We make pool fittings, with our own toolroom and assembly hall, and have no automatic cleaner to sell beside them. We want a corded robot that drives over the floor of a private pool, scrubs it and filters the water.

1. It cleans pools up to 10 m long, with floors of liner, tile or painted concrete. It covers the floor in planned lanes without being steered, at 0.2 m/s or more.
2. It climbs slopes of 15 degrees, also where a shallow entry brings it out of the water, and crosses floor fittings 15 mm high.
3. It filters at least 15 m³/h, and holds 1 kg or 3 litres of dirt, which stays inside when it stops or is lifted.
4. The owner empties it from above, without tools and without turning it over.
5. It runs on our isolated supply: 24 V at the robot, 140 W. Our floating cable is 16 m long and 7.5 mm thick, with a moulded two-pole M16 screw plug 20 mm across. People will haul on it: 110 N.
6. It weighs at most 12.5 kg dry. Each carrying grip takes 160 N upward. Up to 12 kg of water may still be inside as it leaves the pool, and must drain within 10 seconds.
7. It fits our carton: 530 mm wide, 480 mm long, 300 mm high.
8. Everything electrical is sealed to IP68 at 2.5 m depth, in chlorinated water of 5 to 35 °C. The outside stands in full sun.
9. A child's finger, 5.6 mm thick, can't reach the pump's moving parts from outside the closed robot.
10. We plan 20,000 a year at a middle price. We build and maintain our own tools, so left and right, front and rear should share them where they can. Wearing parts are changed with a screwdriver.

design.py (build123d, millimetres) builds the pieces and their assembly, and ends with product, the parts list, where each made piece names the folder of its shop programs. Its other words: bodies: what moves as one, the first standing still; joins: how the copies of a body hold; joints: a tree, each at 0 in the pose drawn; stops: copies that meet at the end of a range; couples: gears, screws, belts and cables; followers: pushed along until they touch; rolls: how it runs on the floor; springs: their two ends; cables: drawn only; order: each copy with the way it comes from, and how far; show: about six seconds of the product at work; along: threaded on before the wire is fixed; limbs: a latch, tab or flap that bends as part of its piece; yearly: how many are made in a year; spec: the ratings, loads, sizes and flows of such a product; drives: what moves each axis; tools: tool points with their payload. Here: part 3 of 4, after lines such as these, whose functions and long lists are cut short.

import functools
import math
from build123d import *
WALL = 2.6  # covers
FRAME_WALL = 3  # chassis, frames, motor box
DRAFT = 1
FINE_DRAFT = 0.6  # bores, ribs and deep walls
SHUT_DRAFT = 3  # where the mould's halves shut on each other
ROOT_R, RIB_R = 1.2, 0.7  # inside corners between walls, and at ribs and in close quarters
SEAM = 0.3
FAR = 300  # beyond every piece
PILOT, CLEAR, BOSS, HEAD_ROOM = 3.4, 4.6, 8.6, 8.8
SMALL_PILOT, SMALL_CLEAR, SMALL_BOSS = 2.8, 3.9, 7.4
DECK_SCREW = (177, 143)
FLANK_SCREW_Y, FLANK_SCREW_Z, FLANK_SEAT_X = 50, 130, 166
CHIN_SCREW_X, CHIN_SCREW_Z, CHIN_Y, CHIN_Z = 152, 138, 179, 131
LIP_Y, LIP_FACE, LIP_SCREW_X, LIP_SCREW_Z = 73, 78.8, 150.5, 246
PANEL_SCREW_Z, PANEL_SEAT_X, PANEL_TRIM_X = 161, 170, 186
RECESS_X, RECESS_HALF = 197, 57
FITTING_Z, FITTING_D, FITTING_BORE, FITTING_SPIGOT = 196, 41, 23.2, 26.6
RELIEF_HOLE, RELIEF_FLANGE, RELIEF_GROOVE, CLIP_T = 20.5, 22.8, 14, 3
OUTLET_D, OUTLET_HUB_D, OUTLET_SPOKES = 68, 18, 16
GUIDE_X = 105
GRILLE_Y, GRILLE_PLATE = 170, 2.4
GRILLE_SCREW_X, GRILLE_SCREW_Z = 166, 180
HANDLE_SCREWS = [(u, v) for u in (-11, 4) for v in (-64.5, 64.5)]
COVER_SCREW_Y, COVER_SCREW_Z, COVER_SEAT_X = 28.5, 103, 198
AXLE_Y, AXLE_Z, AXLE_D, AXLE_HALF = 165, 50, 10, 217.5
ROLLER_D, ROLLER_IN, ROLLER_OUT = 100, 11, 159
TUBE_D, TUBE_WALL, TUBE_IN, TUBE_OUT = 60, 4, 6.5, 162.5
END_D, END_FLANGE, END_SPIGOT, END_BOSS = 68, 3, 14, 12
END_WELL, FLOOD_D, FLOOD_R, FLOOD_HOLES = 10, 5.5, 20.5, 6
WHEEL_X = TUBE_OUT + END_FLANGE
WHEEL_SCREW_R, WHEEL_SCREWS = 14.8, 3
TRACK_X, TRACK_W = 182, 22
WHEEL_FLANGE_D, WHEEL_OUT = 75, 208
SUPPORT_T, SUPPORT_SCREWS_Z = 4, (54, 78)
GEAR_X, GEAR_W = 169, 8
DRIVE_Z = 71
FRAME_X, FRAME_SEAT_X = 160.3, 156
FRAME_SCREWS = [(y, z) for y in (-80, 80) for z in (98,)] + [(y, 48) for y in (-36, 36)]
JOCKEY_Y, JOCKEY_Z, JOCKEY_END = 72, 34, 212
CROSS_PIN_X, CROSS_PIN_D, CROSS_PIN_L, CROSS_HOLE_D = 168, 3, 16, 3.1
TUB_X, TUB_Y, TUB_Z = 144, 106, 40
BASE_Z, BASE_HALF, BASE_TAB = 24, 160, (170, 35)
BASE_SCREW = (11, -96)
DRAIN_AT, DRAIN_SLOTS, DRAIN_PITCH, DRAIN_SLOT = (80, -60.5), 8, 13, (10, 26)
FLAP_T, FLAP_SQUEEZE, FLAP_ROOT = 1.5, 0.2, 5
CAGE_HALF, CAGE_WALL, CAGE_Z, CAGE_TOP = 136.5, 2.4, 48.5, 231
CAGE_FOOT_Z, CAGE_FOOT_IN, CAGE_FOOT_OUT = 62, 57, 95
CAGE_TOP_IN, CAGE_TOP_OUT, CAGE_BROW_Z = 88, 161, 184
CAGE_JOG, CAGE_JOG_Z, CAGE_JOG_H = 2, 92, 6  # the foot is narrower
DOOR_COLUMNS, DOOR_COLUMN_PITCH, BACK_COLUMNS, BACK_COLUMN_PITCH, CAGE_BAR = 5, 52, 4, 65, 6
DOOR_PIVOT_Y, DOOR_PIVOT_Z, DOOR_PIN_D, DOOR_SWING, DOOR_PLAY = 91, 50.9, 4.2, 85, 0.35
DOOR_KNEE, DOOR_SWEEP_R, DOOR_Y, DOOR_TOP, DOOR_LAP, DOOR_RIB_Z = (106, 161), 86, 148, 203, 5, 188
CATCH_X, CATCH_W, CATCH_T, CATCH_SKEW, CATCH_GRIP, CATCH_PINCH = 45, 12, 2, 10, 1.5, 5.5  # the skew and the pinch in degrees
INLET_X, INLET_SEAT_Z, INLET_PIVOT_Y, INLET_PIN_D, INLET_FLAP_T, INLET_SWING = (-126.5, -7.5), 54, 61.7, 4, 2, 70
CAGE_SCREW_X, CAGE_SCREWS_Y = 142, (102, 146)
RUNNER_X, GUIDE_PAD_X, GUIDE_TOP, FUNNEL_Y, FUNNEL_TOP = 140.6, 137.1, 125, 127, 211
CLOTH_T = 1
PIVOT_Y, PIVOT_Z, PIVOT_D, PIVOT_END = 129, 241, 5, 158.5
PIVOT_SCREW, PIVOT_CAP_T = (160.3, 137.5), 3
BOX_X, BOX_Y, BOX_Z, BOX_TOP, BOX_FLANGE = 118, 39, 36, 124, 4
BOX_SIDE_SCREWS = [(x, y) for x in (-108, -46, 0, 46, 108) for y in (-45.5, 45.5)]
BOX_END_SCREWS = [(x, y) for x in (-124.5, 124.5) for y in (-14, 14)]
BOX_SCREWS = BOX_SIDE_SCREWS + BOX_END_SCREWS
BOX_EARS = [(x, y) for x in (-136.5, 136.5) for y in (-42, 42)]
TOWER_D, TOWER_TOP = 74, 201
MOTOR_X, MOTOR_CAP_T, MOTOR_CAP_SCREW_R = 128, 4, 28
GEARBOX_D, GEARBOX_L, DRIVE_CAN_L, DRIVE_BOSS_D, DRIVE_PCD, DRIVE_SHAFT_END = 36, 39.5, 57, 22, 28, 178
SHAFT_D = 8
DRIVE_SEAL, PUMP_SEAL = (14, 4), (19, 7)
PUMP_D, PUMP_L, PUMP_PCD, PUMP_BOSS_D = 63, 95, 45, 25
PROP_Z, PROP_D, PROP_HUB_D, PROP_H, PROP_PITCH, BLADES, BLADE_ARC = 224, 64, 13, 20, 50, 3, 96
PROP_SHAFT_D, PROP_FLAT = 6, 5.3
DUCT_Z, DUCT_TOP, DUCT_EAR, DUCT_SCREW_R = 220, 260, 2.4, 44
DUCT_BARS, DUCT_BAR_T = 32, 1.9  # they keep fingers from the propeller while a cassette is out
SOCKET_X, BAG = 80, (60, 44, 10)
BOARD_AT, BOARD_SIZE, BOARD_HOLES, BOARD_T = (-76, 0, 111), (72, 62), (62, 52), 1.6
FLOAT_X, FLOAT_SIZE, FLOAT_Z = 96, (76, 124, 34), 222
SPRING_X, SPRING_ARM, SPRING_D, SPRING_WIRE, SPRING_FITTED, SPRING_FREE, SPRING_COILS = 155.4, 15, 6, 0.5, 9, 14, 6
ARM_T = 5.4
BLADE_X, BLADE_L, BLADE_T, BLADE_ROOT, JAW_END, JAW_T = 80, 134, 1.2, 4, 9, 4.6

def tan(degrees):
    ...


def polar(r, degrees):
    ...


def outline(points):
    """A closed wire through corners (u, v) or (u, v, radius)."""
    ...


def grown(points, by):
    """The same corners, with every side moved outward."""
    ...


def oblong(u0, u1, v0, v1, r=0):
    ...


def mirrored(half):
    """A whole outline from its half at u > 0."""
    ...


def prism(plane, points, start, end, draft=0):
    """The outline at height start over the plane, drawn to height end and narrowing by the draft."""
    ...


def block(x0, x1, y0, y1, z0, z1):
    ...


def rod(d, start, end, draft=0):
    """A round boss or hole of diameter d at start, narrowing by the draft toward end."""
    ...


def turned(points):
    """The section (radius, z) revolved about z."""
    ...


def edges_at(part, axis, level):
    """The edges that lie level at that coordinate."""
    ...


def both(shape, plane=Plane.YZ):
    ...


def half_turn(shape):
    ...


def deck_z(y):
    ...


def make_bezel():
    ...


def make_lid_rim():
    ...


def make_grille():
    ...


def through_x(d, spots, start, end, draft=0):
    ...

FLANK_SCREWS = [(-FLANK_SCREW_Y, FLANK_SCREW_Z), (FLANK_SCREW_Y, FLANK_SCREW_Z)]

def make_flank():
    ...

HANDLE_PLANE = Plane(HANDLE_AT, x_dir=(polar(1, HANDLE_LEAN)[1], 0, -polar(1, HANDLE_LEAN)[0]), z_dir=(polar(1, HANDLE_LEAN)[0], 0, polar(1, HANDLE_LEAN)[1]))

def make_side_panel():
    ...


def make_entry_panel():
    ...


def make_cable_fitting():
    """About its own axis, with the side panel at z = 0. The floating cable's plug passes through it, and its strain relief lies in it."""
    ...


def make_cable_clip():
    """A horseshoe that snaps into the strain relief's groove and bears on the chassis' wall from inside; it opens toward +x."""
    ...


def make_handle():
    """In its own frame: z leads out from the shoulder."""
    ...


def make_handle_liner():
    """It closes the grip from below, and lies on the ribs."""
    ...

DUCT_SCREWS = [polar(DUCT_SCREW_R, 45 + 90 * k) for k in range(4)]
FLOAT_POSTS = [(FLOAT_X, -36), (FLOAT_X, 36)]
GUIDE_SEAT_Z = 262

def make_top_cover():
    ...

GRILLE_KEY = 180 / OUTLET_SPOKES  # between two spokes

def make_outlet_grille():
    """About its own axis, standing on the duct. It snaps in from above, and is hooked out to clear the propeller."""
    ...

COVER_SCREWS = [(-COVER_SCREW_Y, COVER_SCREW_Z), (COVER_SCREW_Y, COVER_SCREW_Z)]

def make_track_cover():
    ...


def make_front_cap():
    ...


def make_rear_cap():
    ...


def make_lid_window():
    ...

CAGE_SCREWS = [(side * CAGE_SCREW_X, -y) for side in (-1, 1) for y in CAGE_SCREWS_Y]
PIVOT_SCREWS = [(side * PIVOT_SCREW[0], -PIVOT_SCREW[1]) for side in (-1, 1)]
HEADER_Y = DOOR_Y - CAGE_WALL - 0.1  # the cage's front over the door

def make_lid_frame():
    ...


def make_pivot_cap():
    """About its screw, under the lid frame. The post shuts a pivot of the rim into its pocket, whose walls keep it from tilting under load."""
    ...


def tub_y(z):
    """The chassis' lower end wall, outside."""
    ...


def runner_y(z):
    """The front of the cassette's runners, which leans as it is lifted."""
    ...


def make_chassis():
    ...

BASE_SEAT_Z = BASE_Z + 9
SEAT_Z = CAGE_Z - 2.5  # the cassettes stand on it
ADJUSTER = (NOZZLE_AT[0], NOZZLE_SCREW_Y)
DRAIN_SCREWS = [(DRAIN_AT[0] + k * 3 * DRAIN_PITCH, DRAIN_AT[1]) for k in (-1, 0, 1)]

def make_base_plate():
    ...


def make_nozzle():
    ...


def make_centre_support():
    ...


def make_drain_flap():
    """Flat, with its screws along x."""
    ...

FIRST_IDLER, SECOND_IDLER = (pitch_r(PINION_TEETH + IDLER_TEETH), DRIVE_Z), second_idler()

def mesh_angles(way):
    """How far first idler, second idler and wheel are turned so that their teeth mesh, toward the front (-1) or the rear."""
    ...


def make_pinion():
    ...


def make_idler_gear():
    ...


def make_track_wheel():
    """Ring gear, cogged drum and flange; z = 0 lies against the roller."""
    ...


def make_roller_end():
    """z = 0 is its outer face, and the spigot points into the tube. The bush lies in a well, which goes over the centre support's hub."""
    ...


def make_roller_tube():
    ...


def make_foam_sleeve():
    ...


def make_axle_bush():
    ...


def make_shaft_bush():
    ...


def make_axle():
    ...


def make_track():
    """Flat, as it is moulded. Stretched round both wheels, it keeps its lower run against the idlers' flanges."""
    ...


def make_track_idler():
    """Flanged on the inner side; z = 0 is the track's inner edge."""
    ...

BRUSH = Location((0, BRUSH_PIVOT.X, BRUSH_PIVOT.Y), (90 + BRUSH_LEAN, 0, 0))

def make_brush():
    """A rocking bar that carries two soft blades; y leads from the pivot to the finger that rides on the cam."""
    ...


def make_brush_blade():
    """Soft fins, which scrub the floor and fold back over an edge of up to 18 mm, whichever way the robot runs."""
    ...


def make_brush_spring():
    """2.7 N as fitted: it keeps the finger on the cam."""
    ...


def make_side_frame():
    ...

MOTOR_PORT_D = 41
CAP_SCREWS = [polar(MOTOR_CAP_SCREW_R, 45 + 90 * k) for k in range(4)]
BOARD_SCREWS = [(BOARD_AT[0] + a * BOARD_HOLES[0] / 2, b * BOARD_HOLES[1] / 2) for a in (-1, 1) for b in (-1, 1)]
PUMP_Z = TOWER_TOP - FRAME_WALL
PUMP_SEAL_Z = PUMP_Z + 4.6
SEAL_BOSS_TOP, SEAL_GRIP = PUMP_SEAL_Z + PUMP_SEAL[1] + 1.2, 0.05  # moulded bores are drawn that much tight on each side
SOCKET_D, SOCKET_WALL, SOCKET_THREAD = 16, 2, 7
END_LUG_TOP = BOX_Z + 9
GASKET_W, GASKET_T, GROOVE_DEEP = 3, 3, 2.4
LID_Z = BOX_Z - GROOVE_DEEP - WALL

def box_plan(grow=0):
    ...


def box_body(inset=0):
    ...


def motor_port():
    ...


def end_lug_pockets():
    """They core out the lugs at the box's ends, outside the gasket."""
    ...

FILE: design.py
def make_motor_box():
    flange = BOX_Z + BOX_FLANGE
    with BuildPart() as box:
        add(box_body())
        with BuildSketch(Plane.XY.offset(BOX_Z)):
            add(Face(outline(box_plan(4))))
            with Locations(BOX_SIDE_SCREWS):
                Circle(5)
            for x, y in BOX_END_SCREWS:
                add(Face(outline([(0, y - 5), (x + math.copysign(5, x), y - 5, 4.9), (x + math.copysign(5, x), y + 5, 4.9), (0, y + 5)])))
            for x, y in BOX_EARS:
                way = math.copysign(1, x)
                add(Face(outline([(way * 104, y - 16 * math.copysign(1, y)), (x + 4.3 * way, y - 6 * math.copysign(1, y), 4), (x + 4.3 * way, y + 6 * math.copysign(1, y), 4), (way * 104, y + 6 * math.copysign(1, y))])))
        extrude(amount=BOX_FLANGE)
        fillet(box.edges(Select.NEW).filter_by_position(Axis.Z, flange - 0.01, flange + 0.01), ROOT_R)
        add(both(rod(MOTOR_PORT_D + 9, (MOTOR_X, 0, DRIVE_Z), (BOX_X - 2, 0, DRIVE_Z), -0.5)))
        fillet(box.edges(Select.NEW), ROOT_R)
        add([prism(Plane.XY, oblong(x - 1.4, x + 1.4, math.copysign(BOX_Y - 2, y), math.copysign(BOX_Y + 4, y)), flange, BOX_TOP - 10, FINE_DRAFT) for x, y in BOX_SIDE_SCREWS])
        fillet([e for e in box.edges(Select.NEW) if e.length > 50], RIB_R)
        add([rod(SMALL_BOSS, (x, y, flange), (x, y, flange + 7.5), DRAFT) for x, y in BOX_SIDE_SCREWS])
        for x, y in BOX_END_SCREWS:  # low lugs, under the motor ports
            way, r = math.copysign(1, x), SMALL_BOSS / 2
            add(prism(Plane.XZ, oblong(way * (BOX_X - 2), x + way * r, flange - 1, END_LUG_TOP), -y - r, -y + r) & prism(Plane.YZ, oblong(y - r, y + r, 0, END_LUG_TOP), way * (BOX_X - 2), x + way * r, DRAFT))
        add([copy for boss in through_x(SMALL_BOSS, [(y, DRIVE_Z + z) for y, z in CAP_SCREWS], MOTOR_X, BOX_X - 2, -FINE_DRAFT) for copy in both(boss)])
        add(turned([(0, TOWER_TOP - 1), (15.4, TOWER_TOP - 1), (15.3, PUMP_SEAL_Z + 0.4), (PUMP_SEAL[0] / 2 + 2.7, PUMP_SEAL_Z + 0.4, ROOT_R), (PUMP_SEAL[0] / 2 + 2.6, SEAL_BOSS_TOP), (0, SEAL_BOSS_TOP)]))
        add(box_body(FRAME_WALL), mode=Mode.SUBTRACT)
        add([rod(6.4, (x, y, BOARD_AT[2]), (x, y, BOX_TOP - 1), -DRAFT) for x, y in BOARD_SCREWS])
        holes = both(motor_port()) + [copy for hole in through_x(SMALL_PILOT, [(y, DRIVE_Z + z) for y, z in CAP_SCREWS], BOX_X - 1.2, MOTOR_X) for copy in both(hole)]
        holes += [rod(SMALL_PILOT, (x, y, BOX_Z), (x, y, END_LUG_TOP)) for x, y in BOX_END_SCREWS] + end_lug_pockets()
        holes += [rod(SMALL_PILOT, (x, y, BOX_Z), (x, y, flange + 7.5)) for x, y in BOX_SIDE_SCREWS] + [rod(CLEAR, (x, y, BOX_Z), (x, y, flange)) for x, y in BOX_EARS]
        holes += [rod(2.3, (x, y, BOARD_AT[2]), (x, y, BOX_TOP - FRAME_WALL)) for x, y in BOARD_SCREWS] + [rod(SOCKET_D + 0.2, (SOCKET_X, 0, BOX_TOP - 4), (SOCKET_X, 0, BOX_TOP))]
        holes += [rod(4.3, (*polar(PUMP_PCD / 2, 45 + 90 * k), PUMP_Z), (*polar(PUMP_PCD / 2, 45 + 90 * k), TOWER_TOP)) for k in range(4)]
        holes.append(rod(30, (SOCKET_X, 0, BOX_TOP - 4), (SOCKET_X, 0, BOX_TOP - SOCKET_WALL), 10))  # seat of the supply socket's locknut
        top, bore = SEAL_BOSS_TOP, PUMP_SEAL[0] / 2 - SEAL_GRIP
        holes.append(turned([(0, PUMP_Z), (PUMP_BOSS_D / 2 + 0.05, PUMP_Z), (PUMP_BOSS_D / 2 + 0.05, PUMP_Z + 2.3), (SHAFT_D / 2 + 0.7, PUMP_Z + 2.3), (SHAFT_D / 2 + 0.7, PUMP_SEAL_Z),
                             (bore, PUMP_SEAL_Z), (bore, top - 1.2), (bore - 0.15, top - 0.9), (bore + 0.3, top), (0, top)]))  # a bead keeps the seal in
        add(holes, mode=Mode.SUBTRACT)
    return box.part


def make_box_lid():
    floor, middle = BOX_Z - GROOVE_DEEP, -FRAME_WALL / 2
    with BuildPart() as lid:
        with BuildSketch(Plane.XY.offset(LID_Z)):
            add(Face(outline(box_plan(4))))
            with Locations(BOX_SCREWS):
                Circle(5)
        extrude(amount=WALL)
        add(prism(Plane.XY, box_plan(3), floor, BOX_Z) - prism(Plane.XY, box_plan(middle + 2.3), floor, BOX_Z))
        add(prism(Plane.XY, box_plan(middle - 2.2), floor, BOX_Z + 8, DRAFT) - prism(Plane.XY, box_plan(middle - 4.4), floor, BOX_Z + 8, -DRAFT))  # locates it, and keeps it flat on the gasket between the screws
        fillet(edges_at(lid, Axis.Z, floor).filter_by(lambda e: abs(e.center().X) < BOX_X - 5 and abs(e.center().Y) < BOX_Y - 5), ROOT_R)
        add([rod(8.4, (x, y, floor), (x, y, BOX_Z)) for x, y in BOX_SCREWS])
        add([prism(Plane.XY, oblong(x - 0.9, x + 0.9, 4.5 - BOX_Y, BOX_Y - 4.5), floor, BOX_Z + 2, DRAFT) for x in (-80, -40, 40, 80)])
        pocket = oblong(-BAG[0] / 2, BAG[0] / 2, -BAG[1] / 2, BAG[1] / 2, 3)  # grips the desiccant
        add(prism(Plane.XY, grown(pocket, 1.8), floor, floor + 8, DRAFT) - prism(Plane.XY, grown(pocket, -0.3), floor, floor + 8, -DRAFT))
        add([rod(SMALL_CLEAR, (x, y, LID_Z), (x, y, BOX_Z)) for x, y in BOX_SCREWS], mode=Mode.SUBTRACT)
    return lid.part


GASKET_OUTSIDE = box_plan((GASKET_W - FRAME_WALL) / 2)


def make_gasket():
    with BuildPart() as gasket:
        with BuildSketch():
            add(Face(outline(GASKET_OUTSIDE)))
            add(Face(outline(grown(GASKET_OUTSIDE, -GASKET_W))), mode=Mode.SUBTRACT)
        extrude(amount=GASKET_T)
    return gasket.part


CAP_RING = (43, 2)


def make_motor_cap():
    """z = 0 lies on the box and on the gearbox."""
    seal, top, groove = DRIVE_SEAL[0] / 2 - SEAL_GRIP, MOTOR_CAP_T + 2 * DRIVE_SEAL[1] + 0.3, (CAP_RING[0] + CAP_RING[1]) / 2
    with BuildPart() as cap:
        with BuildSketch():
            Circle(groove + 3.5)
            with Locations(CAP_SCREWS):
                Circle(4.5)
        extrude(amount=MOTOR_CAP_T)
        add(turned([(GEARBOX_D / 2 + 0.25, 0), (GEARBOX_D / 2 + 0.3, -3), (MOTOR_PORT_D / 2 - 0.5, -3), (MOTOR_PORT_D / 2, -2.3), (MOTOR_PORT_D / 2, 0)]))
        add(rod(2 * seal + 6, (0, 0, MOTOR_CAP_T), (0, 0, top), DRAFT))
        add(turned([(0, 0), (DRIVE_BOSS_D / 2 + 0.05, 0), (DRIVE_BOSS_D / 2 + 0.05, 2.6), (SHAFT_D / 2 + 0.6, 2.6), (SHAFT_D / 2 + 0.6, MOTOR_CAP_T), (seal, MOTOR_CAP_T), (seal, top - 0.4), (seal + 0.3, top), (0, top)]), mode=Mode.SUBTRACT)
        add(turned(oblong(groove - 1.35, groove + 1.35, 0, 1.5)), mode=Mode.SUBTRACT)
        with Locations(CAP_SCREWS):
            Cylinder(SMALL_CLEAR / 2, 3 * MOTOR_CAP_T, mode=Mode.SUBTRACT)
        with PolarLocations(DRIVE_PCD / 2, 4, 45):
            Cylinder(1.6, 3 * MOTOR_CAP_T, mode=Mode.SUBTRACT)
    return cap.part


def wound(section, arc=BLADE_ARC):
    """A radial section, given for the height z of the blade's middle, wound left-handed on the propeller's pitch."""
    angles = [arc * (k / 6 - 0.5) for k in range(7)]
    return Solid.make_loft([(Plane.XZ * outline(section((angle + BLADE_ARC / 2) / 360 * PROP_PITCH + 3))).rotate(Axis.Z, -angle) for angle in angles])


def blade_step(grow=0):
    """Under a blade's upper end, where the mould's parting falls aslant to the foot of the hub."""
    high = BLADE_ARC / 360 * PROP_PITCH + 3
    return prism(Plane.YZ, grown([(0, 0), (0, high), (-high * tan(SHUT_DRAFT + 1), 0)], grow), PROP_HUB_D / 2 - 2, PROP_D).rotate(Axis.Z, -BLADE_ARC / 2)


def make_propeller():
    hub = PROP_HUB_D / 2
    with BuildPart() as propeller:
        add(rod(PROP_HUB_D, (0, 0, 0), (0, 0, PROP_H), DRAFT))
        with PolarLocations(0, BLADES):  # under each blade the hub's draft runs the other way
            add(wound(lambda z: [(hub - 1, 0), (hub + 0.2, 0), (hub + 0.2 + z * tan(2), z - 1.3), (PROP_D / 2, z - 1.3), (PROP_D / 2, z + 1.3), (hub - 1, z + 1.3)]))
            add(blade_step() & rod(PROP_HUB_D + 0.2, (0, 0, 0), (0, 0, PROP_H), -2))
        with BuildSketch():  # bore with a flat
            Circle(PROP_SHAFT_D / 2 + 0.04)
            with Locations((PROP_FLAT - PROP_SHAFT_D / 2 + 2.04, 0)):
                Rectangle(4, 8, mode=Mode.SUBTRACT)
        extrude(amount=PROP_H - 2.4, mode=Mode.SUBTRACT)
        add([rod(PROP_SHAFT_D + 0.5, (0, 0, 0), (0, 0, 10.5), DRAFT), rod(3.3, (0, 0, 0), (0, 0, PROP_H))], mode=Mode.SUBTRACT)
    return propeller.part


def make_duct():
    r, ear, tower = OUTLET_D / 2, DUCT_TOP - DUCT_EAR, TOWER_D / 2 - 0.6
    with BuildPart() as duct:
        add(turned([(r + 1.3, DUCT_Z), (r + 2.8, DUCT_Z), (r + 3.2, ear, ROOT_R), (r + 5, ear), (r + 5, DUCT_TOP), (r, DUCT_TOP), (r - 0.36, DUCT_Z + 3)]))
        with BuildSketch(Plane.XY.offset(ear)):
            with PolarLocations(DUCT_SCREW_R - 2, 4, 45):
                SlotOverall(14, 10)
            Circle(r + 1, mode=Mode.SUBTRACT)
            with Locations(DUCT_SCREWS):
                Circle(SMALL_CLEAR / 2, mode=Mode.SUBTRACT)
        extrude(amount=DUCT_EAR)
        add(half_turn(prism(Plane.XY, oblong(r + 0.2, r + 1.8, -1.5, 1.5), DUCT_TOP, DUCT_TOP + 2.5, 3).rotate(Axis.Z, GRILLE_KEY)))  # keys for the outlet grille
        for turn, reach, low in ((0, r + 9, TOWER_TOP - 10), (90, LIP_Y - 6, 172)):  # legs that centre it on the tower; the long ones guide the cassettes
            top, foot = outline(oblong(tower - 0.4, reach, -1.6, 1.6)), outline(oblong(tower + 0.4, reach - 0.9, -0.8, 0.8))
            add(half_turn(Solid.make_loft([Pos(0, 0, DUCT_TOP) * top, Pos(0, 0, low) * foot], ruled=True).rotate(Axis.Z, turn)))
            fillet([e for e in duct.edges(Select.NEW) if e.length > 30 and e.center().Z < ear], RIB_R)
        foot, tie = TOWER_TOP + 1.2, TOWER_TOP + 2.8  # bars down to a ring over the tower; the ring is narrower than the bore, so that the mould opens along z
        side = [(r + 2.75, DUCT_Z + 3), (r - 0.3, DUCT_Z + 3), (r - 1.4, tie - 0.1), (r - 2, tie - 0.1), (r - 2, foot + 0.1), (r + 2.75, foot + 0.1)]
        bar = prism(Plane.XY, oblong(r - 5, r + 5, -DUCT_BAR_T / 2, DUCT_BAR_T / 2), DUCT_Z + 4, TOWER_TOP, FINE_DRAFT) & prism(Plane.XZ, side, -2, 2)
        add([bar.rotate(Axis.Z, k * 360 / DUCT_BARS) for k in range(DUCT_BARS)])
        add(turned([(r - 3.1, foot), (r - 1.4, foot), (r - 1.3, tie), (r - 3, tie)]))
    return duct.part


def make_float():
    long, wide, high = FLOAT_SIZE
    with BuildPart() as piece:
        add(prism(Plane.XY, oblong(-long / 2, long / 2, -wide / 2, wide / 2, 8), 0, high, 1.5))
        fillet(piece.faces().sort_by(Axis.Z)[-1].edges(), 3)
        add([rod(8, (x - FLOAT_X, y, 0), (x - FLOAT_X, y, high), -DRAFT) for x, y in FLOAT_POSTS] + [rod(15, (GUIDE_X - FLOAT_X, 0, 0), (GUIDE_X - FLOAT_X, 0, high), -DRAFT)], mode=Mode.SUBTRACT)
    return piece.part


def make_cable_guide():
    """An open hook that hangs from z = 0 and keeps the cable off the motor box."""
    eye, r = FITTING_Z - GUIDE_SEAT_Z, LEAD_D / 2 + 0.45
    hook = [(3, -1), (-3, -1), (-3, eye + 22), (r, eye + 12, 3), (r, eye - r, r - 0.1), (-r, eye - r, r - 0.1), (-r, eye + 3, 1), (-r - 3, eye + 3, 1), (-r - 3, eye - r - 3.5, r + 2.5), (r + 4.5, eye - r - 3.5, r + 3), (r + 4.5, eye + 14, 6), (3, eye + 24)]
    with BuildPart() as guide:
        add(prism(Plane.YZ, hook, -1.5, 1.5))
        add(rod(SMALL_BOSS, (0, 0, 0), (0, 0, -10.5)))
        add(rod(SMALL_PILOT, (0, 0, 0), (0, 0, -9)), mode=Mode.SUBTRACT)
    return guide.part


VH_PITCH, VH_HOLE, VH_H = 3.96, 1.7, 13.5  # JST VH, and its height with the plug on
XH_PITCH, XH_HOLE, XH_H = 2.5, 1, 9.8  # JST XH
# Three kinds of plug, so that no lead fits where it would do harm: place on the board, distance of the poles, their holes, height
BOARD_SOCKETS = {"supply": ((20, 24), VH_PITCH, VH_HOLE, VH_H), "pump": ((20, -24), 2 * VH_PITCH, VH_HOLE, VH_H),
                 "left": ((-2, -24), XH_PITCH, XH_HOLE, XH_H), "right": ((-2, 24), XH_PITCH, XH_HOLE, XH_H)}


def make_board():
    with BuildPart() as board:
        with BuildSketch():
            RectangleRounded(*BOARD_SIZE, 2)
            with GridLocations(*BOARD_HOLES, 2, 2):
                Circle(1.6, mode=Mode.SUBTRACT)
            for place, poles, hole, _ in BOARD_SOCKETS.values():
                with Locations(place), GridLocations(poles, 0, 2, 1):
                    Circle(hole / 2, mode=Mode.SUBTRACT)
        extrude(amount=BOARD_T)
    return board.part


# ---------------------------------------------------------------- filter cassette

CAGE_EDGE = [(-CAGE_FOOT_OUT, CAGE_Z), (-103, 109, 15), (-129, 161, 60), (-CAGE_TOP_OUT, CAGE_BROW_Z - 1, 4), (-CAGE_TOP_OUT, CAGE_TOP)]  # of the side walls and the door's ribs
DOOR_SLOPE = (DOOR_KNEE[0] - DOOR_PIVOT_Y - 0.4) / (DOOR_KNEE[1] - DOOR_PIVOT_Z)
DOOR_LINE = [(DOOR_SLOPE * DOOR_KNEE[1] - DOOR_KNEE[0], 0), (-DOOR_KNEE[0], DOOR_KNEE[1], DOOR_SWEEP_R), (-DOOR_Y, CAGE_BROW_Z, 4), (-DOOR_Y, FAR)]  # the door's outer face
BACK_SLOPE = (CAGE_TOP_IN - CAGE_FOOT_IN) / (CAGE_TOP - CAGE_FOOT_Z)
CAGE_BACK = [(-CAGE_TOP_IN - 30 * BACK_SLOPE, CAGE_TOP + 30), (-CAGE_FOOT_IN, CAGE_FOOT_Z), (-CAGE_FOOT_IN, CAGE_Z - 30)]
DOOR_ROWS, BACK_ROWS = [(67, 83), (88, 113), (118, 179)], [(100, 152), (158, 222)]
DOOR_LUG_X = CATCH_X - 0.25 - CATCH_GRIP
PIN_PLAY = 0.2
INLET_PIVOT_Z = INLET_SEAT_Z + INLET_PIN_D / 2
INLET_LAP, INLET_PIN_L = 2, 2.6
INLET_PINS_X = [(INLET_X[0] - INLET_LAP - INLET_PIN_L, INLET_X[0] - INLET_LAP - SEAM), (INLET_X[1] + INLET_LAP + SEAM, INLET_X[1] + INLET_LAP + INLET_PIN_L)]
SILL_Y = DOOR_PIVOT_Y - DOOR_PIN_D / 2 - 0.5  # the floor's step behind the door


def cage_room(inset=0):
    """The cassette's outline in side view, drawn across."""
    return prism(Plane.YZ, grown([(-FAR, CAGE_Z - 30), (-FAR, CAGE_TOP + 30)] + CAGE_BACK, -inset), -FAR, FAR)


def behind_line(line, inset=0):
    """All that lies behind a front line of the side view."""
    return prism(Plane.YZ, grown(line + [(-40, line[-1][1]), (-40, line[0][1])], -inset), -FAR, FAR)


def cage_width(inset=0, lift=0, draft=FINE_DRAFT):
    """The end view between the side walls, drawn toward the front."""
    half, jog = CAGE_HALF - inset, CAGE_JOG_Z + lift
    return prism(Plane.XZ, mirrored([(half - CAGE_JOG, 0), (half - CAGE_JOG, jog), (half, jog + CAGE_JOG_H), (half, FAR)]), CAGE_FOOT_IN - 7, CAGE_TOP_OUT + 5, draft)

def lattice_windows(columns, pitch, rows, start=40, draft=0):
    half = (pitch - CAGE_BAR) / 2
    middles = [(k - (columns - 1) / 2) * pitch for k in range(columns)]
    return [prism(Plane.XZ, oblong(x - half, x + half, low, high, 1.5), start, 170, -draft) for x in middles for low, high in rows]


def lattice_bars(columns, pitch):
    return [(k + 1 - columns / 2) * pitch for k in range(columns - 1)]


def behind_cage(grow=0):
    """All that lies behind the inner face of the cage's back."""
    return prism(Plane.YZ, grown(CAGE_BACK[::-1] + [(0, CAGE_TOP + 30), (0, CAGE_Z - 30)], CAGE_WALL + grow), -FAR, FAR)


def flange_z(y):
    """The underside of the cage's flanges, which has draft."""
    return CAGE_TOP - CAGE_WALL - (CAGE_SCREWS_Y[1] - abs(y)) * tan(FINE_DRAFT)


def cage_screw_holes():
    return [rod(SMALL_CLEAR, (x, y, flange_z(y) - 1), (x, y, CAGE_TOP + 1)) for x, y in CAGE_SCREWS]


def over_header_edge():
    """All that lies over the header's lower edge; toward the front it falls, for the mould's halves shut there."""
    low = DOOR_TOP - DOOR_LAP - 0.1
    return prism(Plane.YZ, [(CAGE_WALL / 2 - HEADER_Y, low + 0.1), (-FAR, low - (FAR - HEADER_Y) * tan(SHUT_DRAFT + 1)), (-FAR, FAR), (CAGE_WALL / 2 - HEADER_Y, FAR)], -FAR, FAR)


def cage_front():
    """The recess over the door, in front of the header."""
    half = CAGE_HALF - CAGE_WALL - (HEADER_Y - CAGE_FOOT_IN + 7) * tan(FINE_DRAFT)
    return prism(Plane.XZ, oblong(-half, half, 0, FAR), HEADER_Y, FAR, -FINE_DRAFT) & over_header_edge()


def door_notches():
    """The door's pins lie in the side walls' corners, and the floor shuts them in."""
    r = DOOR_PIN_D / 2 + PIN_PLAY
    return prism(Plane.YZ, [(-FAR, CAGE_Z - 5), (r - DOOR_PIVOT_Y, CAGE_Z - 5), (r - DOOR_PIVOT_Y, DOOR_PIVOT_Z + r, r - 0.3), (-FAR, DOOR_PIVOT_Z + r)], -FAR, FAR)


def make_cage():
    """Two side walls and the header that the door shuts on."""
    front = CAGE_SCREWS_Y[1] + 5
    with BuildPart() as cage:
        add(behind_line(CAGE_EDGE) & cage_width())
        add(both(prism(Plane.YZ, [(-front, flange_z(front)), (-80, flange_z(80)), (-80, CAGE_TOP), (-front, CAGE_TOP)], CAGE_HALF - 2, CAGE_SCREW_X + 4)))
        fillet([e for e in cage.edges(Select.NEW) if e.length > 50 and e.center().Z < CAGE_TOP - 1], ROOT_R)
        add(cage_width(CAGE_WALL), mode=Mode.SUBTRACT)
        add(block(2 - CAGE_HALF, CAGE_HALF - 2, -HEADER_Y, CAGE_WALL - HEADER_Y, DOOR_TOP - DOOR_LAP, CAGE_TOP))
        fillet(edges_at(cage, Axis.Y, CAGE_WALL - HEADER_Y).sort_by(SortBy.LENGTH)[:2], ROOT_R)
        add([behind_cage(), cage_front(), door_notches(), *cage_screw_holes()], mode=Mode.SUBTRACT)
    return cage.part


def make_cage_door():
    """The whole front swings down, to empty the cassette and hose both cloths. Ribs outside stiffen it against the pump's pressure."""
    edge, root, lug = CAGE_WALL + DOOR_PLAY, DOOR_PIVOT_Y - 2, DOOR_LUG_X
    pin = CAGE_HALF - CAGE_JOG - 0.5
    with BuildPart() as door:
        add(behind_line(DOOR_LINE))
        silhouette = behind_line([(-DOOR_PIVOT_Y, DOOR_PIVOT_Z + 4.5), (-CAGE_FOOT_OUT - 1.7, CAGE_FOOT_Z), *CAGE_EDGE[1:]])
        ribs = [prism(Plane.XZ, oblong(x - 1.5, x + 1.5, 0, FAR), root, CAGE_TOP_OUT + 1, FINE_DRAFT) for x in lattice_bars(DOOR_COLUMNS, DOOR_COLUMN_PITCH)]
        for z, start in [((low + high) / 2, root) for (_, low), (high, _) in zip(DOOR_ROWS, DOOR_ROWS[1:])] + [(DOOR_RIB_Z, DOOR_Y - 1)]:
            ribs.append(prism(Plane.XZ, oblong(-CAGE_HALF, CAGE_HALF, z - 1.2, z + 1.2), start, start + 25, FINE_DRAFT))
        add([rib & silhouette for rib in ribs] + [silhouette - cage_width(edge + 3.8, 2.5, -FINE_DRAFT)])
        add(behind_line(DOOR_LINE, CAGE_WALL), mode=Mode.SUBTRACT)
        add(cage_width(edge, 1.5) & block(-FAR, FAR, -FAR, -root + 1, DOOR_PIVOT_Z, DOOR_TOP), mode=Mode.INTERSECT)
        add(rod(DOOR_PIN_D, (-pin, -DOOR_PIVOT_Y, DOOR_PIVOT_Z), (pin, -DOOR_PIVOT_Y, DOOR_PIVOT_Z)))
        add(both(prism(Plane.XZ, [(lug, DOOR_TOP - 1), (lug + 11, DOOR_TOP - 1), (lug + 7, DOOR_TOP + 6, 1), (lug, DOOR_TOP + 6, 0.5)], DOOR_Y - CAGE_WALL, DOOR_Y)))  # lugs for the catches
        add(lattice_windows(DOOR_COLUMNS, DOOR_COLUMN_PITCH, DOOR_ROWS, root, FINE_DRAFT), mode=Mode.SUBTRACT)
        fillet([e for e in edges_at(door, Axis.Y, -DOOR_Y) if DOOR_RIB_Z < e.center().Z < DOOR_TOP - 1], ROOT_R)
    return door.part


def runner_section(z, root):
    front, back = runner_y(z), runner_y(z) + CAGE_WALL
    return Pos(0, 0, z) * outline([(CAGE_HALF - 2.6, root), (CAGE_HALF - 0.05, root), (CAGE_HALF + 0.2, front), (RUNNER_X, front), (RUNNER_X, back), (CAGE_HALF - 2.1, back)])


def inlet_lugs():
    """On the cage's back: two shut the inlet flap's pins in, and one stops it while its weight still closes it."""
    over, stop = INLET_PIVOT_Z + INLET_PIN_D / 2 + PIN_PLAY + 0.1, INLET_PIVOT_Z + 14
    middle, reach = sum(INLET_X) / 2, INLET_PIVOT_Y + (stop - INLET_PIVOT_Z) / tan(INLET_SWING)
    lugs = [prism(Plane.XZ, oblong(a, b, over, over + 2), CAGE_FOOT_IN + 1, INLET_PIVOT_Y + 4, FINE_DRAFT) for a, b in INLET_PINS_X]
    return lugs + [prism(Plane.XZ, oblong(middle - 5, middle + 5, stop - 0.1, stop + 2), CAGE_FOOT_IN + 3, reach, FINE_DRAFT)]


def make_cage_back():
    """Welded to the side walls' rear edges and to the floor, and ribbed outside."""
    top = CAGE_TOP - 4.5
    with BuildPart() as back:
        add(cage_room() & block(-CAGE_HALF, CAGE_HALF, -FAR, 0, 0, FAR))
        with BuildPart() as runners:  # they slide on the chassis' guide faces; the tips are chamfered to find the well
            add(both(Solid.make_loft([runner_section(CAGE_Z, -CAGE_FOOT_IN - 1.6), runner_section(CAGE_TOP - 3, -CAGE_TOP_IN - 0.8)], ruled=True)))
            add(both(prism(Plane.XZ, [(RUNNER_X - 2.5, CAGE_Z), (RUNNER_X + 2.5, CAGE_Z), (RUNNER_X + 2.5, CAGE_Z + 6)], 0, FAR)), mode=Mode.SUBTRACT)
        with BuildPart() as ribs:
            add([prism(Plane.XZ, oblong(x - 1.4, x + 1.4, 0, FAR), CAGE_TOP_IN + 2, CAGE_FOOT_IN - 7, FINE_DRAFT) for x in lattice_bars(BACK_COLUMNS, BACK_COLUMN_PITCH)])
            waist = (BACK_ROWS[0][1] + BACK_ROWS[1][0]) / 2
            add(prism(Plane.XZ, oblong(0.6 - CAGE_HALF, CAGE_HALF - 0.6, waist - 1.3, waist + 1.3), CAGE_TOP_IN - 10, CAGE_FOOT_IN, FINE_DRAFT))
            add(prism(Plane.YZ, [(-FAR, CAGE_Z + 4), (runner_y(CAGE_Z + 4) + 4.4, CAGE_Z + 4), (runner_y(top) + 4.4, top), (-FAR, top + 2)], -FAR, FAR), mode=Mode.INTERSECT)
        add(behind_cage() & block(-FAR, FAR, -FAR, 0, CAGE_Z, CAGE_TOP), mode=Mode.INTERSECT)
        with BuildPart() as tongues:  # they locate it between the side walls for welding
            add(both(block(CAGE_HALF - CAGE_WALL - 2.4, CAGE_HALF - CAGE_WALL - 0.6, -FAR, 0, CAGE_JOG_Z + CAGE_JOG_H + 2, CAGE_TOP - 4)))
            add(behind_cage(2), mode=Mode.INTERSECT)
            add(cage_room(1), mode=Mode.INTERSECT)
        add(inlet_lugs())
        add(lattice_windows(BACK_COLUMNS, BACK_COLUMN_PITCH, BACK_ROWS), mode=Mode.SUBTRACT)
    return back.part


def make_cage_floor():
    """Welded in. Its lip holds the door's hinge, and lets it go on only with the inlet over the nozzle."""
    half, inner = CAGE_HALF - CAGE_JOG - 0.4, -CAGE_FOOT_IN - CAGE_WALL - 0.15
    plug, hinge_r = half - CAGE_WALL - 0.15, DOOR_PIN_D / 2 + PIN_PLAY
    with BuildPart() as floor:
        add(prism(Plane.XY, oblong(-half, half, -CAGE_FOOT_OUT, -CAGE_FOOT_IN), SEAT_Z, CAGE_Z))
        add(prism(Plane.XY, oblong(-plug, plug, -SILL_Y, inner, 1), CAGE_Z, INLET_SEAT_Z, FINE_DRAFT))
        add(prism(Plane.XY, oblong(INLET_X[1] + 5, plug - 2, 2 - SILL_Y, inner - 2, 1), CAGE_Z, INLET_SEAT_Z, -FINE_DRAFT), mode=Mode.SUBTRACT)
        add(prism(Plane.XY, oblong(*INLET_X, 2 - SILL_Y, -INLET_PIVOT_Y - 0.6, 1), SEAT_Z, INLET_SEAT_Z, -FINE_DRAFT), mode=Mode.SUBTRACT)
        add(block(-half, half, -CAGE_FOOT_OUT, -DOOR_PIVOT_Y - hinge_r, CAGE_Z, DOOR_PIVOT_Z - 0.6))  # the open door lies on it
        add(both(block(plug + 0.1, half, -CAGE_FOOT_OUT, -DOOR_PIVOT_Y - hinge_r, CAGE_Z, DOOR_PIVOT_Z + hinge_r - 0.1)))
        post = -INLET_PIVOT_Y - INLET_PIN_D / 2 - PIN_PLAY
        add([prism(Plane.XY, oblong(a, b, post - 3, post), INLET_SEAT_Z, INLET_SEAT_Z + INLET_PIN_D + 0.1, FINE_DRAFT) for a, b in INLET_PINS_X])  # in front of the inlet flap's pins
    return floor.part


def make_inlet_flap():
    """A stiff leaf on a round spine, about its hinge. The water lifts it, and it falls shut when the pump stops."""
    (x0, x1), r = INLET_X, INLET_PIN_D / 2
    with BuildPart() as flap:
        add(prism(Plane.XY, oblong(x0 - INLET_LAP, x1 + INLET_LAP, INLET_PIVOT_Y - SILL_Y + 0.3, -0.3), -r, INLET_FLAP_T - r))
        add(rod(INLET_PIN_D - 0.1, (INLET_PINS_X[0][0], 0, 0), (INLET_PINS_X[1][1], 0, 0)))
    return flap.part


CLOTH_HALF, CLOTH_LEAD, CLOTH_TAIL, BACK_CLOTH_Z = 130.5, 55, 0.5, 95
_foot, _knee, _brow = (Vector(p[:2]) for p in DOOR_LINE[:3])
CLOTH_RISE, CLOTH_END = (_knee - _foot).normalized(), (_brow - _knee).normalized()
CLOTH_BEND, CLOTH_R = CLOTH_RISE.get_angle(CLOTH_END), DOOR_SWEEP_R + CAGE_WALL + 0.05
_start = _knee - CLOTH_RISE * (DOOR_SWEEP_R * tan(CLOTH_BEND / 2) + CLOTH_LEAD) + Vector(CLOTH_RISE.Y, -CLOTH_RISE.X) * (CAGE_WALL + 0.05)
CLOTH_PLANE = Plane((0, _start.X, _start.Y), x_dir=(0, CLOTH_RISE.X, CLOTH_RISE.Y), z_dir=(0, CLOTH_RISE.Y, -CLOTH_RISE.X))
BACK_RISE = Vector(0, -BACK_SLOPE, 1).normalized()
_out = Vector(0, -BACK_RISE.Z, BACK_RISE.Y)
BACK_CLOTH_PLANE = Plane(Vector(0, -CAGE_FOOT_IN - (BACK_CLOTH_Z - CAGE_FOOT_Z) * BACK_SLOPE, BACK_CLOTH_Z) + _out * (CAGE_WALL + 0.05), x_dir=BACK_RISE, z_dir=_out)
BACK_CLOTH = oblong(0, 134, -CLOTH_HALF, CLOTH_HALF, 2)


def make_front_cloth():
    """It lines the door; x runs up along it."""
    reach = CLOTH_R * tan(CLOTH_BEND / 2)
    corner, way = Vector(CLOTH_LEAD + reach, 0), Vector(polar(1, -CLOTH_BEND))
    end, up = corner + way * (reach + CLOTH_TAIL), Vector(-way.Y, way.X) * CLOTH_T
    with BuildPart() as cloth:
        section = [(0, 0), (corner.X, 0, CLOTH_R), (end.X, end.Y), (end.X + up.X, end.Y + up.Y), (corner.X + CLOTH_T * tan(CLOTH_BEND / 2), CLOTH_T, CLOTH_R + CLOTH_T), (0, CLOTH_T)]
        add(prism(Plane.XZ, section, -CLOTH_HALF, CLOTH_HALF))
    return cloth.part


def make_back_cloth():
    with BuildPart() as cloth:
        with BuildSketch():
            add(Face(outline(BACK_CLOTH)))
        extrude(amount=CLOTH_T)
    return cloth.part


# ---------------------------------------------------------------- bought parts


def pan_screw(d, length, head, high, point):
    with BuildPart() as screw:
        add(turned([(0, -length), (d / 2 - point[0], -length), (d / 2, point[1] - length), (d / 2, 0), (head / 2, 0), (head / 2, high, 0.42 * high), (0, high)]))
        with Locations((0, 0, high)):  # cross recess
            Box(0.5 * head, 0.11 * head, high, mode=Mode.SUBTRACT)
            Box(0.11 * head, 0.5 * head, high, mode=Mode.SUBTRACT)
    return screw.part


def tapping_screw(d, length):
    return pan_screw(d, length, 1.9 * d, 0.83 * d, (0.4 * d, 0.8 * d))


def machine_screw(d, length):
    """ISO 7045."""
    return pan_screw(d, length, *{3: (5.6, 2.4), 4: (8, 3.1), 5: (9.5, 3.7)}[d], (0.11 * d, 0.12 * d))


def hexagon(across, bore, high, collar=0):
    with BuildPart() as nut:
        with BuildSketch():
            RegularPolygon(across / 2, 6, major_radius=False)
        extrude(amount=high - collar)
        if collar:
            add(rod(across - 0.5, (0, 0, 0), (0, 0, high)))
        Cylinder(bore / 2, 3 * high, mode=Mode.SUBTRACT)
    return nut.part


def make_insert():
    with BuildPart() as insert:
        add(turned(oblong(2, 2.5, -8, 0)))
    return insert.part


def make_cross_pin():
    with BuildPart() as pin:
        Cylinder(CROSS_PIN_D / 2, CROSS_PIN_L, align=(Align.CENTER, Align.CENTER, Align.MIN))
        chamfer(pin.edges().filter_by(GeomType.CIRCLE), 0.3)
    return pin.part


def make_cap_ring():
    with BuildPart() as ring:
        Torus((CAP_RING[0] + CAP_RING[1]) / 2, CAP_RING[1] / 2)
    return ring.part


def lip_seal(outside, wide):
    """DIN 3760 A; the open side with the lip faces +z, the water."""
    r, h = SHAFT_D / 2, (outside - SHAFT_D) / 2
    section = [(0.93, 0), (1, 0.1), (1, 0.9), (0.93, 1), (0.72, 1), (0.72, 0.28), (0.45, 0.28), (0.45, 0.92), (0.25, 0.95), (0, 0.72), (0.22, 0.28), (0.22, 0)]
    with BuildPart() as seal:
        add(turned([(r + a * h, b * wide) for a, b in section]))
    return seal.part


def make_gearbox():
    with BuildPart() as gearbox:
        add(turned([(SHAFT_D / 2 + 0.1, 2.5), (DRIVE_BOSS_D / 2, 2.5), (DRIVE_BOSS_D / 2, 0), (GEARBOX_D / 2 - 0.4, 0), (GEARBOX_D / 2, -0.4), (GEARBOX_D / 2, -GEARBOX_L), (0, -GEARBOX_L), (0, -7), (SHAFT_D / 2 + 0.1, -7)]))
        with PolarLocations(DRIVE_PCD / 2, 4, 45):
            Cylinder(1.5, 14, mode=Mode.SUBTRACT)
    return gearbox.part


TAG_SPREAD, TAG_L = 0.33, 6


def motor_can(d, top, length):
    end = top - length
    with BuildPart() as can:
        add(turned([(0, top), (d / 2, top), (d / 2, end, 1.2), (0.16 * d, end), (0.16 * d, end - 2), (0, end - 2)]))
        with Locations((TAG_SPREAD * d, 0, end), (-TAG_SPREAD * d, 0, end)):
            Box(0.5, 3.2, 2 * TAG_L)  # terminals
    return can.part


def make_drive_motor():
    return motor_can(GEARBOX_D - 0.2, -GEARBOX_L, DRIVE_CAN_L)


def make_drive_shaft():
    with BuildPart() as shaft:
        add(rod(SHAFT_D, (0, 0, -7), (0, 0, DRIVE_SHAFT_END - MOTOR_X)))
        chamfer(shaft.edges().group_by(Axis.Z)[-1], 0.7)
        add(rod(CROSS_HOLE_D, (-5, 0, CROSS_PIN_X - MOTOR_X), (5, 0, CROSS_PIN_X - MOTOR_X)), mode=Mode.SUBTRACT)
    return shaft.part


def make_pump_motor():
    with BuildPart() as motor:
        add(motor_can(PUMP_D, 0, PUMP_L))
        add(rod(PUMP_BOSS_D, (0, 0, 0), (0, 0, 2)))
        Cylinder(SHAFT_D / 2 + 0.1, 40, mode=Mode.SUBTRACT)
        with PolarLocations(PUMP_PCD / 2, 4, 45):
            Cylinder(2, 18, mode=Mode.SUBTRACT)
    return motor.part


PUMP_SHAFT_END = PROP_Z + PROP_H - 2.6 - PUMP_Z


def make_pump_shaft():
    step, end = PROP_Z - PUMP_Z, PUMP_SHAFT_END
    with BuildPart() as shaft:
        add(turned([(0, -20), (SHAFT_D / 2, -20), (SHAFT_D / 2, step - 0.4), (SHAFT_D / 2 - 0.2, step), (PROP_SHAFT_D / 2, step), (PROP_SHAFT_D / 2, end - 0.4), (PROP_SHAFT_D / 2 - 0.4, end), (1.5, end), (1.5, end - 9), (0, end - 9)]))
        add(block(PROP_FLAT - PROP_SHAFT_D / 2, 5, -5, 5, step, end), mode=Mode.SUBTRACT)
    return shaft.part


LEAD_D = 7.5
SOCKET_FLANGE, SOCKET_TOP, COUPLING_Z, SUPPLY_PLUG_H = 4, 14, 7, 42
RELIEF_X, RELIEF_NOSE, RELIEF_END = TUB_X + (FITTING_Z + RELIEF_FLANGE / 2 - TUB_Z) * tan(FINE_DRAFT), 11, RECESS_X + 19


def contacts(z, long):
    return [rod(1.5, (0, y, z), (0, y, z + long)) for y in (-2.5, 2.5)]


def make_supply_socket():
    """M16 x 1.5 bulkhead receptacle with an M16 x 0.75 coupling thread (IEC 61076-2-106), its flange on z = 0."""
    r = SOCKET_D / 2
    with BuildPart() as socket:
        add(hexagon(19, 1, SOCKET_FLANGE))
        add(turned([(0, -SOCKET_THREAD), (r, -SOCKET_THREAD), (r, SOCKET_TOP - 0.5), (r - 0.5, SOCKET_TOP), (6.1, SOCKET_TOP), (6.1, SOCKET_FLANGE + 1), (0, SOCKET_FLANGE + 1)]))
        add([*contacts(SOCKET_FLANGE, 8), block(5, 6.5, -1, 1, SOCKET_FLANGE, SOCKET_TOP - 1)])  # pins and key
    return socket.part


def make_supply_plug():
    """Moulded on the floating cable, and drawn from the socket's flange; its coupling nut is one piece with it."""
    r = SOCKET_D / 2
    with BuildPart() as plug:
        add(turned([(0, SOCKET_FLANGE + 1.2), (6, SOCKET_FLANGE + 1.2), (6, SOCKET_TOP), (r, SOCKET_TOP), (r, COUPLING_Z), (10, COUPLING_Z, 0.6), (10, SOCKET_TOP + 6, 0.6), (8.5, SOCKET_TOP + 6),
                    (8.5, SUPPLY_PLUG_H - 12, 2), (5.2, SUPPLY_PLUG_H), (0, SUPPLY_PLUG_H)]))
        add([*contacts(SOCKET_FLANGE, 8.5), block(4.8, 6.5, -1.2, 1.2, SOCKET_FLANGE, SOCKET_TOP)], mode=Mode.SUBTRACT)
    return plug.part


def make_strain_relief():
    """Moulded on the floating cable. It plugs the chassis' wall, whose outer face is z = 0, and reaches out into the fitting."""
    seat, flange, groove, end = RELIEF_HOLE / 2 + 0.05, RELIEF_FLANGE / 2, RELIEF_GROOVE / 2, RELIEF_END - RELIEF_X
    wall, clip = -FRAME_WALL - 0.3, -FRAME_WALL - 0.4 - CLIP_T
    with BuildPart() as relief:
        add(turned([(LEAD_D / 2, -RELIEF_NOSE), (seat - 1.7, -RELIEF_NOSE), (seat - 0.2, 1.5 - RELIEF_NOSE), (seat - 0.2, clip), (groove, clip), (groove, wall), (seat, wall), (seat, 0), (flange, 0), (flange, 4, 1),
                    (groove, 10, 3), (groove, end - 28, 3), (flange, end - 22, 3), (flange, end, 2), (LEAD_D / 2, end)]))
    return relief.part


def vh_socket(ways):
    """JST VH with its locking wall, and a pin in each outer way."""
    pole = (ways - 1) * VH_PITCH / 2
    with BuildPart() as socket:
        add([block(-pole - 1.95, pole + 1.95, -3.7, 4.8, 0, 3.2), block(-pole - 1, pole + 1, 3.6, 4.8, 0, 9.4)])
        with Locations((-pole, 0, 7), (pole, 0, 7)):
            Box(1.1, 1.1, 7.8)
    return socket.part


def vh_plug(ways):
    pole = (ways - 1) * VH_PITCH / 2
    with BuildPart() as plug:
        add(block(-pole - 1.95, pole + 1.95, -3.7, 3.5, 3.2, VH_H))
        with Locations((-pole, 0, 7), (pole, 0, 7)):
            Box(1.06, 1.06, 8.2, mode=Mode.SUBTRACT)
    return plug.part


def make_drive_socket():
    """JST XH, two poles, in a shroud with a keyway."""
    with BuildPart() as socket:
        add(block(-3.7, 3.7, -2.35, 3.4, 0, 7))
        add([block(-2.95, 2.95, -1.6, 2.65, 2, 7), block(-1.8, 1.8, -2.35, 0, 3, 7)], mode=Mode.SUBTRACT)
        with Locations((-XH_PITCH / 2, 0, 4), (XH_PITCH / 2, 0, 4)):
            Box(0.64, 0.64, 5)
    return socket.part


def make_drive_plug():
    with BuildPart() as plug:
        add([block(-2.85, 2.85, -1.5, 2.55, 2, XH_H), block(-3.65, 3.65, -1.5, 2.55, XH_H - 1, XH_H), block(-1.7, 1.7, -2.2, 0, 3.5, XH_H)])
        with Locations((-XH_PITCH / 2, 0, 4), (XH_PITCH / 2, 0, 4)):
            Box(0.6, 0.6, 5.4, mode=Mode.SUBTRACT)
    return plug.part


def make_desiccant():
    with BuildPart() as bag:
        Box(*BAG, align=(Align.CENTER, Align.CENTER, Align.MIN))
        fillet(bag.edges(), 3)
    return bag.part


# ---------------------------------------------------------------- places

SAME, TURN = Location(), Rot(0, 0, 180)
HALVES = [SAME, TURN]  # front and rear, or right and left


def at(point, z_dir, x_dir=None):
    return Plane(point, z_dir=z_dir, x_dir=x_dir).location


def along_x(x, y, z, angle=0):
    """Own z along +x, own x at that angle from +y toward +z."""
    return Plane.YZ.offset(x).location * Location((y, z, 0), (0, 0, angle))


def twice(spots):
    return [half * spot for half in HALVES for spot in spots]


UP, DOWN, RIGHT, LEFT, FRONT, REAR, FLIP = (0, 0, 1), (0, 0, -1), (1, 0, 0), (-1, 0, 0), (0, -1, 0), (0, 1, 0), Rot(180, 0, 0)
WHEELS = twice([along_x(WHEEL_X, way * AXLE_Y, AXLE_Z, mesh_angles(way)[2]) for way in (-1, 1)])  # right front, right rear, left rear, left front
IDLERS = twice([along_x(GEAR_X, way * y, z, angle) for way in (-1, 1) for (y, z), angle in zip((FIRST_IDLER, SECOND_IDLER), mesh_angles(way))])
JOCKEYS = twice([along_x(TRACK_X, way * JOCKEY_Y, JOCKEY_Z) for way in (-1, 1)])
MOTORS = twice([along_x(MOTOR_X, 0, DRIVE_Z)])
PUMP, BOARD = Pos(0, 0, PUMP_Z), Pos(BOARD_AT) * FLIP
FITTING, SPRING = along_x(RECESS_X, 0, FITTING_Z), BRUSH * Pos(SPRING_X, SPRING_ARM, ARM_T / 2)
DRAIN_FLAPS = twice([at((*DRAIN_AT, BASE_Z + FLAP_T), DOWN, LEFT)])
INLET_FLAPS, DOORS, RIMS = (twice([Pos(0, -y, z)]) for y, z in ((INLET_PIVOT_Y, INLET_PIVOT_Z), (DOOR_PIVOT_Y, DOOR_PIVOT_Z), (PIVOT_Y, PIVOT_Z)))
SUPPLY, RELIEF = Pos(SOCKET_X, 0, BOX_TOP), along_x(RELIEF_X, 0, FITTING_Z)
ADJUSTERS = twice([Pos(*ADJUSTER, 0)])
SOCKETS = {name: BOARD * Pos(*place, BOARD_T) for name, (place, *_) in BOARD_SOCKETS.items()}


def on_axle(wheel, x):
    return wheel * Pos(0, 0, x - WHEEL_X)


def side_screws(x, spots):
    return [at((x + WALL, y, z), RIGHT) for y, z in spots]


LARGE_SCREWS = {  # 4.2 x 13; each use but the box is there twice, after a half turn
    "support": twice([at((0, FRAME_WALL - tub_y(z) + 0.04, z), REAR) for z in SUPPORT_SCREWS_Z]),
    "box": [at((x, y, BOX_Z), DOWN) for x, y in BOX_EARS],
    "flank": twice(side_screws(FLANK_SEAT_X, FLANK_SCREWS)),
    "frame": twice(side_screws(FRAME_SEAT_X, FRAME_SCREWS)),
    "cover": twice(side_screws(COVER_SEAT_X, COVER_SCREWS)),
    "panel": twice(side_screws(PANEL_SEAT_X, [(0, PANEL_SCREW_Z)])),
    "chin": twice([at((way * CHIN_SCREW_X, 2.4 - CHIN_Y, CHIN_SCREW_Z), FRONT) for way in (-1, 1)]),
    "deck": twice([at((way * DECK_SCREW[0], -DECK_SCREW[1], deck_z(DECK_SCREW[1]) - 1), UP) for way in (-1, 1)]),
    "handle": twice([HANDLE_PLANE.location * at((u, v, -WALL), DOWN) for u, v in HANDLE_SCREWS]),
    "base": twice([at((*BASE_SCREW, BASE_SEAT_Z - WALL), DOWN)]),
}
LIP_SCREWS = {"lip": twice([at((way * LIP_SCREW_X, -LIP_FACE, LIP_SCREW_Z), FRONT) for way in (-1, 1)])}  # 4.2 x 16
LONG_SCREWS = {  # 3.5 x 13
    "lid": [at((x, y, LID_Z), DOWN) for x, y in BOX_SCREWS],
    "cap": [motor * Pos(x, y, MOTOR_CAP_T) for motor in MOTORS for x, y in CAP_SCREWS],
    "wheel": [wheel * Pos(*polar(WHEEL_SCREW_R, k * 360 / WHEEL_SCREWS), FRAME_WALL) for wheel in WHEELS for k in range(WHEEL_SCREWS)],
    "grille": twice([at((way * GRILLE_SCREW_X, -GRILLE_Y, GRILLE_SCREW_Z), REAR) for way in (-1, 1)]),
    "cage": twice([at((x, y, flange_z(y)), DOWN) for x, y in CAGE_SCREWS]),
    "pivot": twice([at((x, y, CAGE_TOP - PIVOT_CAP_T), DOWN) for x, y in PIVOT_SCREWS]),
}
SHORT_SCREWS = {  # 3.5 x 9.5
    "drain": twice([at((x, y, BASE_Z + FLAP_SQUEEZE), DOWN) for x, y in DRAIN_SCREWS]),
    "duct": [at((x, y, DUCT_TOP - DUCT_EAR), DOWN) for x, y in DUCT_SCREWS],
    "guide": [at((GUIDE_X, 0, GUIDE_SEAT_Z + 2.4), UP)],
}
FINE_SCREWS = {  # 2.9 x 9.5
    "board": [at((x, y, BOARD_AT[2] - BOARD_T), DOWN) for x, y in BOARD_SCREWS],
}
SCREWS = {"Screw 4.2x13": LARGE_SCREWS, "Screw 4.2x16": LIP_SCREWS, "Screw 3.5x13": LONG_SCREWS, "Screw 3.5x9.5": SHORT_SCREWS, "Screw 2.9x9.5": FINE_SCREWS}


def every(uses, screw):
    return [spot * screw for spots in uses.values() for spot in spots]


def copies(spots, piece):
    return [spot * piece for spot in spots]


if __name__ == "__main__":
    nut, locknut = hexagon(7, 4, 5, 1.8), hexagon(22, 16, 5)
    assembly = Compound(children=[
        SAME * make_chassis(),  # Chassis-1
        SAME * make_base_plate(),  # Base plate-1
        *copies(HALVES, make_nozzle()),  # Nozzle
        *copies(HALVES, make_centre_support()),  # Centre support
        *copies(DRAIN_FLAPS, make_drain_flap()),  # Drain flap
        *copies(HALVES, make_side_frame()),  # Side frame
        *copies(HALVES, make_flank()),  # Flank
        *copies(HALVES, make_bezel()),  # Bezel
        *copies(HALVES, make_grille()),  # Grille
        SAME * make_entry_panel(),  # Entry panel-1
        TURN * make_side_panel(),  # Side panel-1
        *copies(twice([HANDLE_PLANE.location]), make_handle()),  # Handle
        *copies(twice([HANDLE_PLANE.location]), make_handle_liner()),  # Handle liner
        FITTING * make_cable_fitting(),  # Cable fitting-1
        RELIEF * Pos(0, 0, -FRAME_WALL - 0.3 - CLIP_T) * make_cable_clip(),  # Cable clip-1
        SAME * make_top_cover(),  # Top cover-1
        Pos(0, 0, DUCT_TOP) * make_outlet_grille(),  # Outlet grille-1
        SAME * make_duct(),  # Duct-1
        *copies(twice([Pos(FLOAT_X, 0, FLOAT_Z)]), make_float()),  # Float
        Pos(GUIDE_X, 0, GUIDE_SEAT_Z) * make_cable_guide(),  # Cable guide-1
        *copies(HALVES, make_track_cover()),  # Track cover
        *copies(HALVES, make_front_cap()),  # Front cap
        *copies(HALVES, make_rear_cap()),  # Rear cap
        *copies(twice([along_x(GEAR_X, 0, DRIVE_Z)]), make_pinion()),  # Pinion
        *copies(IDLERS, make_idler_gear()),  # Idler gear
        *copies(WHEELS, make_track_wheel()),  # Track wheel
        *copies(JOCKEYS, make_track_idler()),  # Track idler
        *copies(twice([along_x(TRACK_X, 0, AXLE_Z)]), make_track()),  # Track
        *copies([spot for wheel in WHEELS for spot in (wheel * FLIP, on_axle(wheel, TUBE_IN - END_FLANGE))], make_roller_end()),  # Roller end
        *copies([on_axle(wheel, TUBE_IN) for wheel in WHEELS], make_roller_tube()),  # Roller tube
        *copies([on_axle(wheel, ROLLER_IN) for wheel in WHEELS], make_foam_sleeve()),  # Foam sleeve
        *copies([spot for wheel in WHEELS for spot in (on_axle(wheel, WHEEL_OUT), on_axle(wheel, TUBE_IN - END_FLANGE + END_WELL) * FLIP)], make_axle_bush()),  # Axle bush
        *copies(twice([along_x(FRAME_X + FRAME_WALL, 0, DRIVE_Z)]), make_shaft_bush()),  # Shaft bush
        *copies(twice([along_x(0, -AXLE_Y, AXLE_Z)]), make_axle()),  # Axle
        BRUSH * make_brush(),  # Brush-1
        *copies([BRUSH * Pos(way * BLADE_X, 0, 0) for way in (-1, 1)], make_brush_blade()),  # Brush blade
        SPRING * make_brush_spring(),  # Brush spring-1
        SAME * make_motor_box(),  # Motor box-1
        SAME * make_box_lid(),  # Box lid-1
        Pos(0, 0, BOX_Z - (GROOVE_DEEP + GASKET_T) / 2) * make_gasket(),  # Gasket-1
        *copies(MOTORS, make_motor_cap()),  # Motor cap
        Pos(0, 0, PROP_Z) * make_propeller(),  # Propeller-1
        BOARD * make_board(),  # Board-1
        *copies(HALVES, make_cage()),  # Cage
        *copies(HALVES, make_cage_door()),  # Cage door
        *copies(HALVES, make_cage_back()),  # Cage back
        *copies(HALVES, make_cage_floor()),  # Cage floor
        *copies(INLET_FLAPS, make_inlet_flap()),  # Inlet flap
        *copies(twice([CLOTH_PLANE.location]), make_front_cloth()),  # Front cloth
        *copies(twice([BACK_CLOTH_PLANE.location]), make_back_cloth()),  # Back cloth
        *copies(HALVES, make_lid_frame()),  # Lid frame

        *copies(HALVES, make_lid_window()),  # Lid window
        *copies(HALVES, make_lid_rim()),  # Lid rim
        *copies(twice([Pos(x, y, CAGE_TOP) for x, y in PIVOT_SCREWS]), make_pivot_cap()),  # Pivot cap
        *copies(MOTORS, make_gearbox()),  # Gearbox
        *copies(MOTORS, make_drive_motor()),  # Drive motor
        *copies(MOTORS, make_drive_shaft()),  # Drive shaft
        *copies(twice([at((CROSS_PIN_X, -CROSS_PIN_L / 2, DRIVE_Z), REAR)]), make_cross_pin()),  # Cross pin
        *copies([motor * Pos(0, 0, MOTOR_CAP_T + k * DRIVE_SEAL[1]) for motor in MOTORS for k in (0, 1)], lip_seal(*DRIVE_SEAL)),  # Drive seal
        *copies([motor * Pos(0, 0, 0.75) for motor in MOTORS], make_cap_ring()),  # Cap ring
        PUMP * make_pump_motor(),  # Pump motor-1
        PUMP * make_pump_shaft(),  # Pump shaft-1
        Pos(0, 0, PUMP_SEAL_Z) * lip_seal(*PUMP_SEAL),  # Pump seal-1
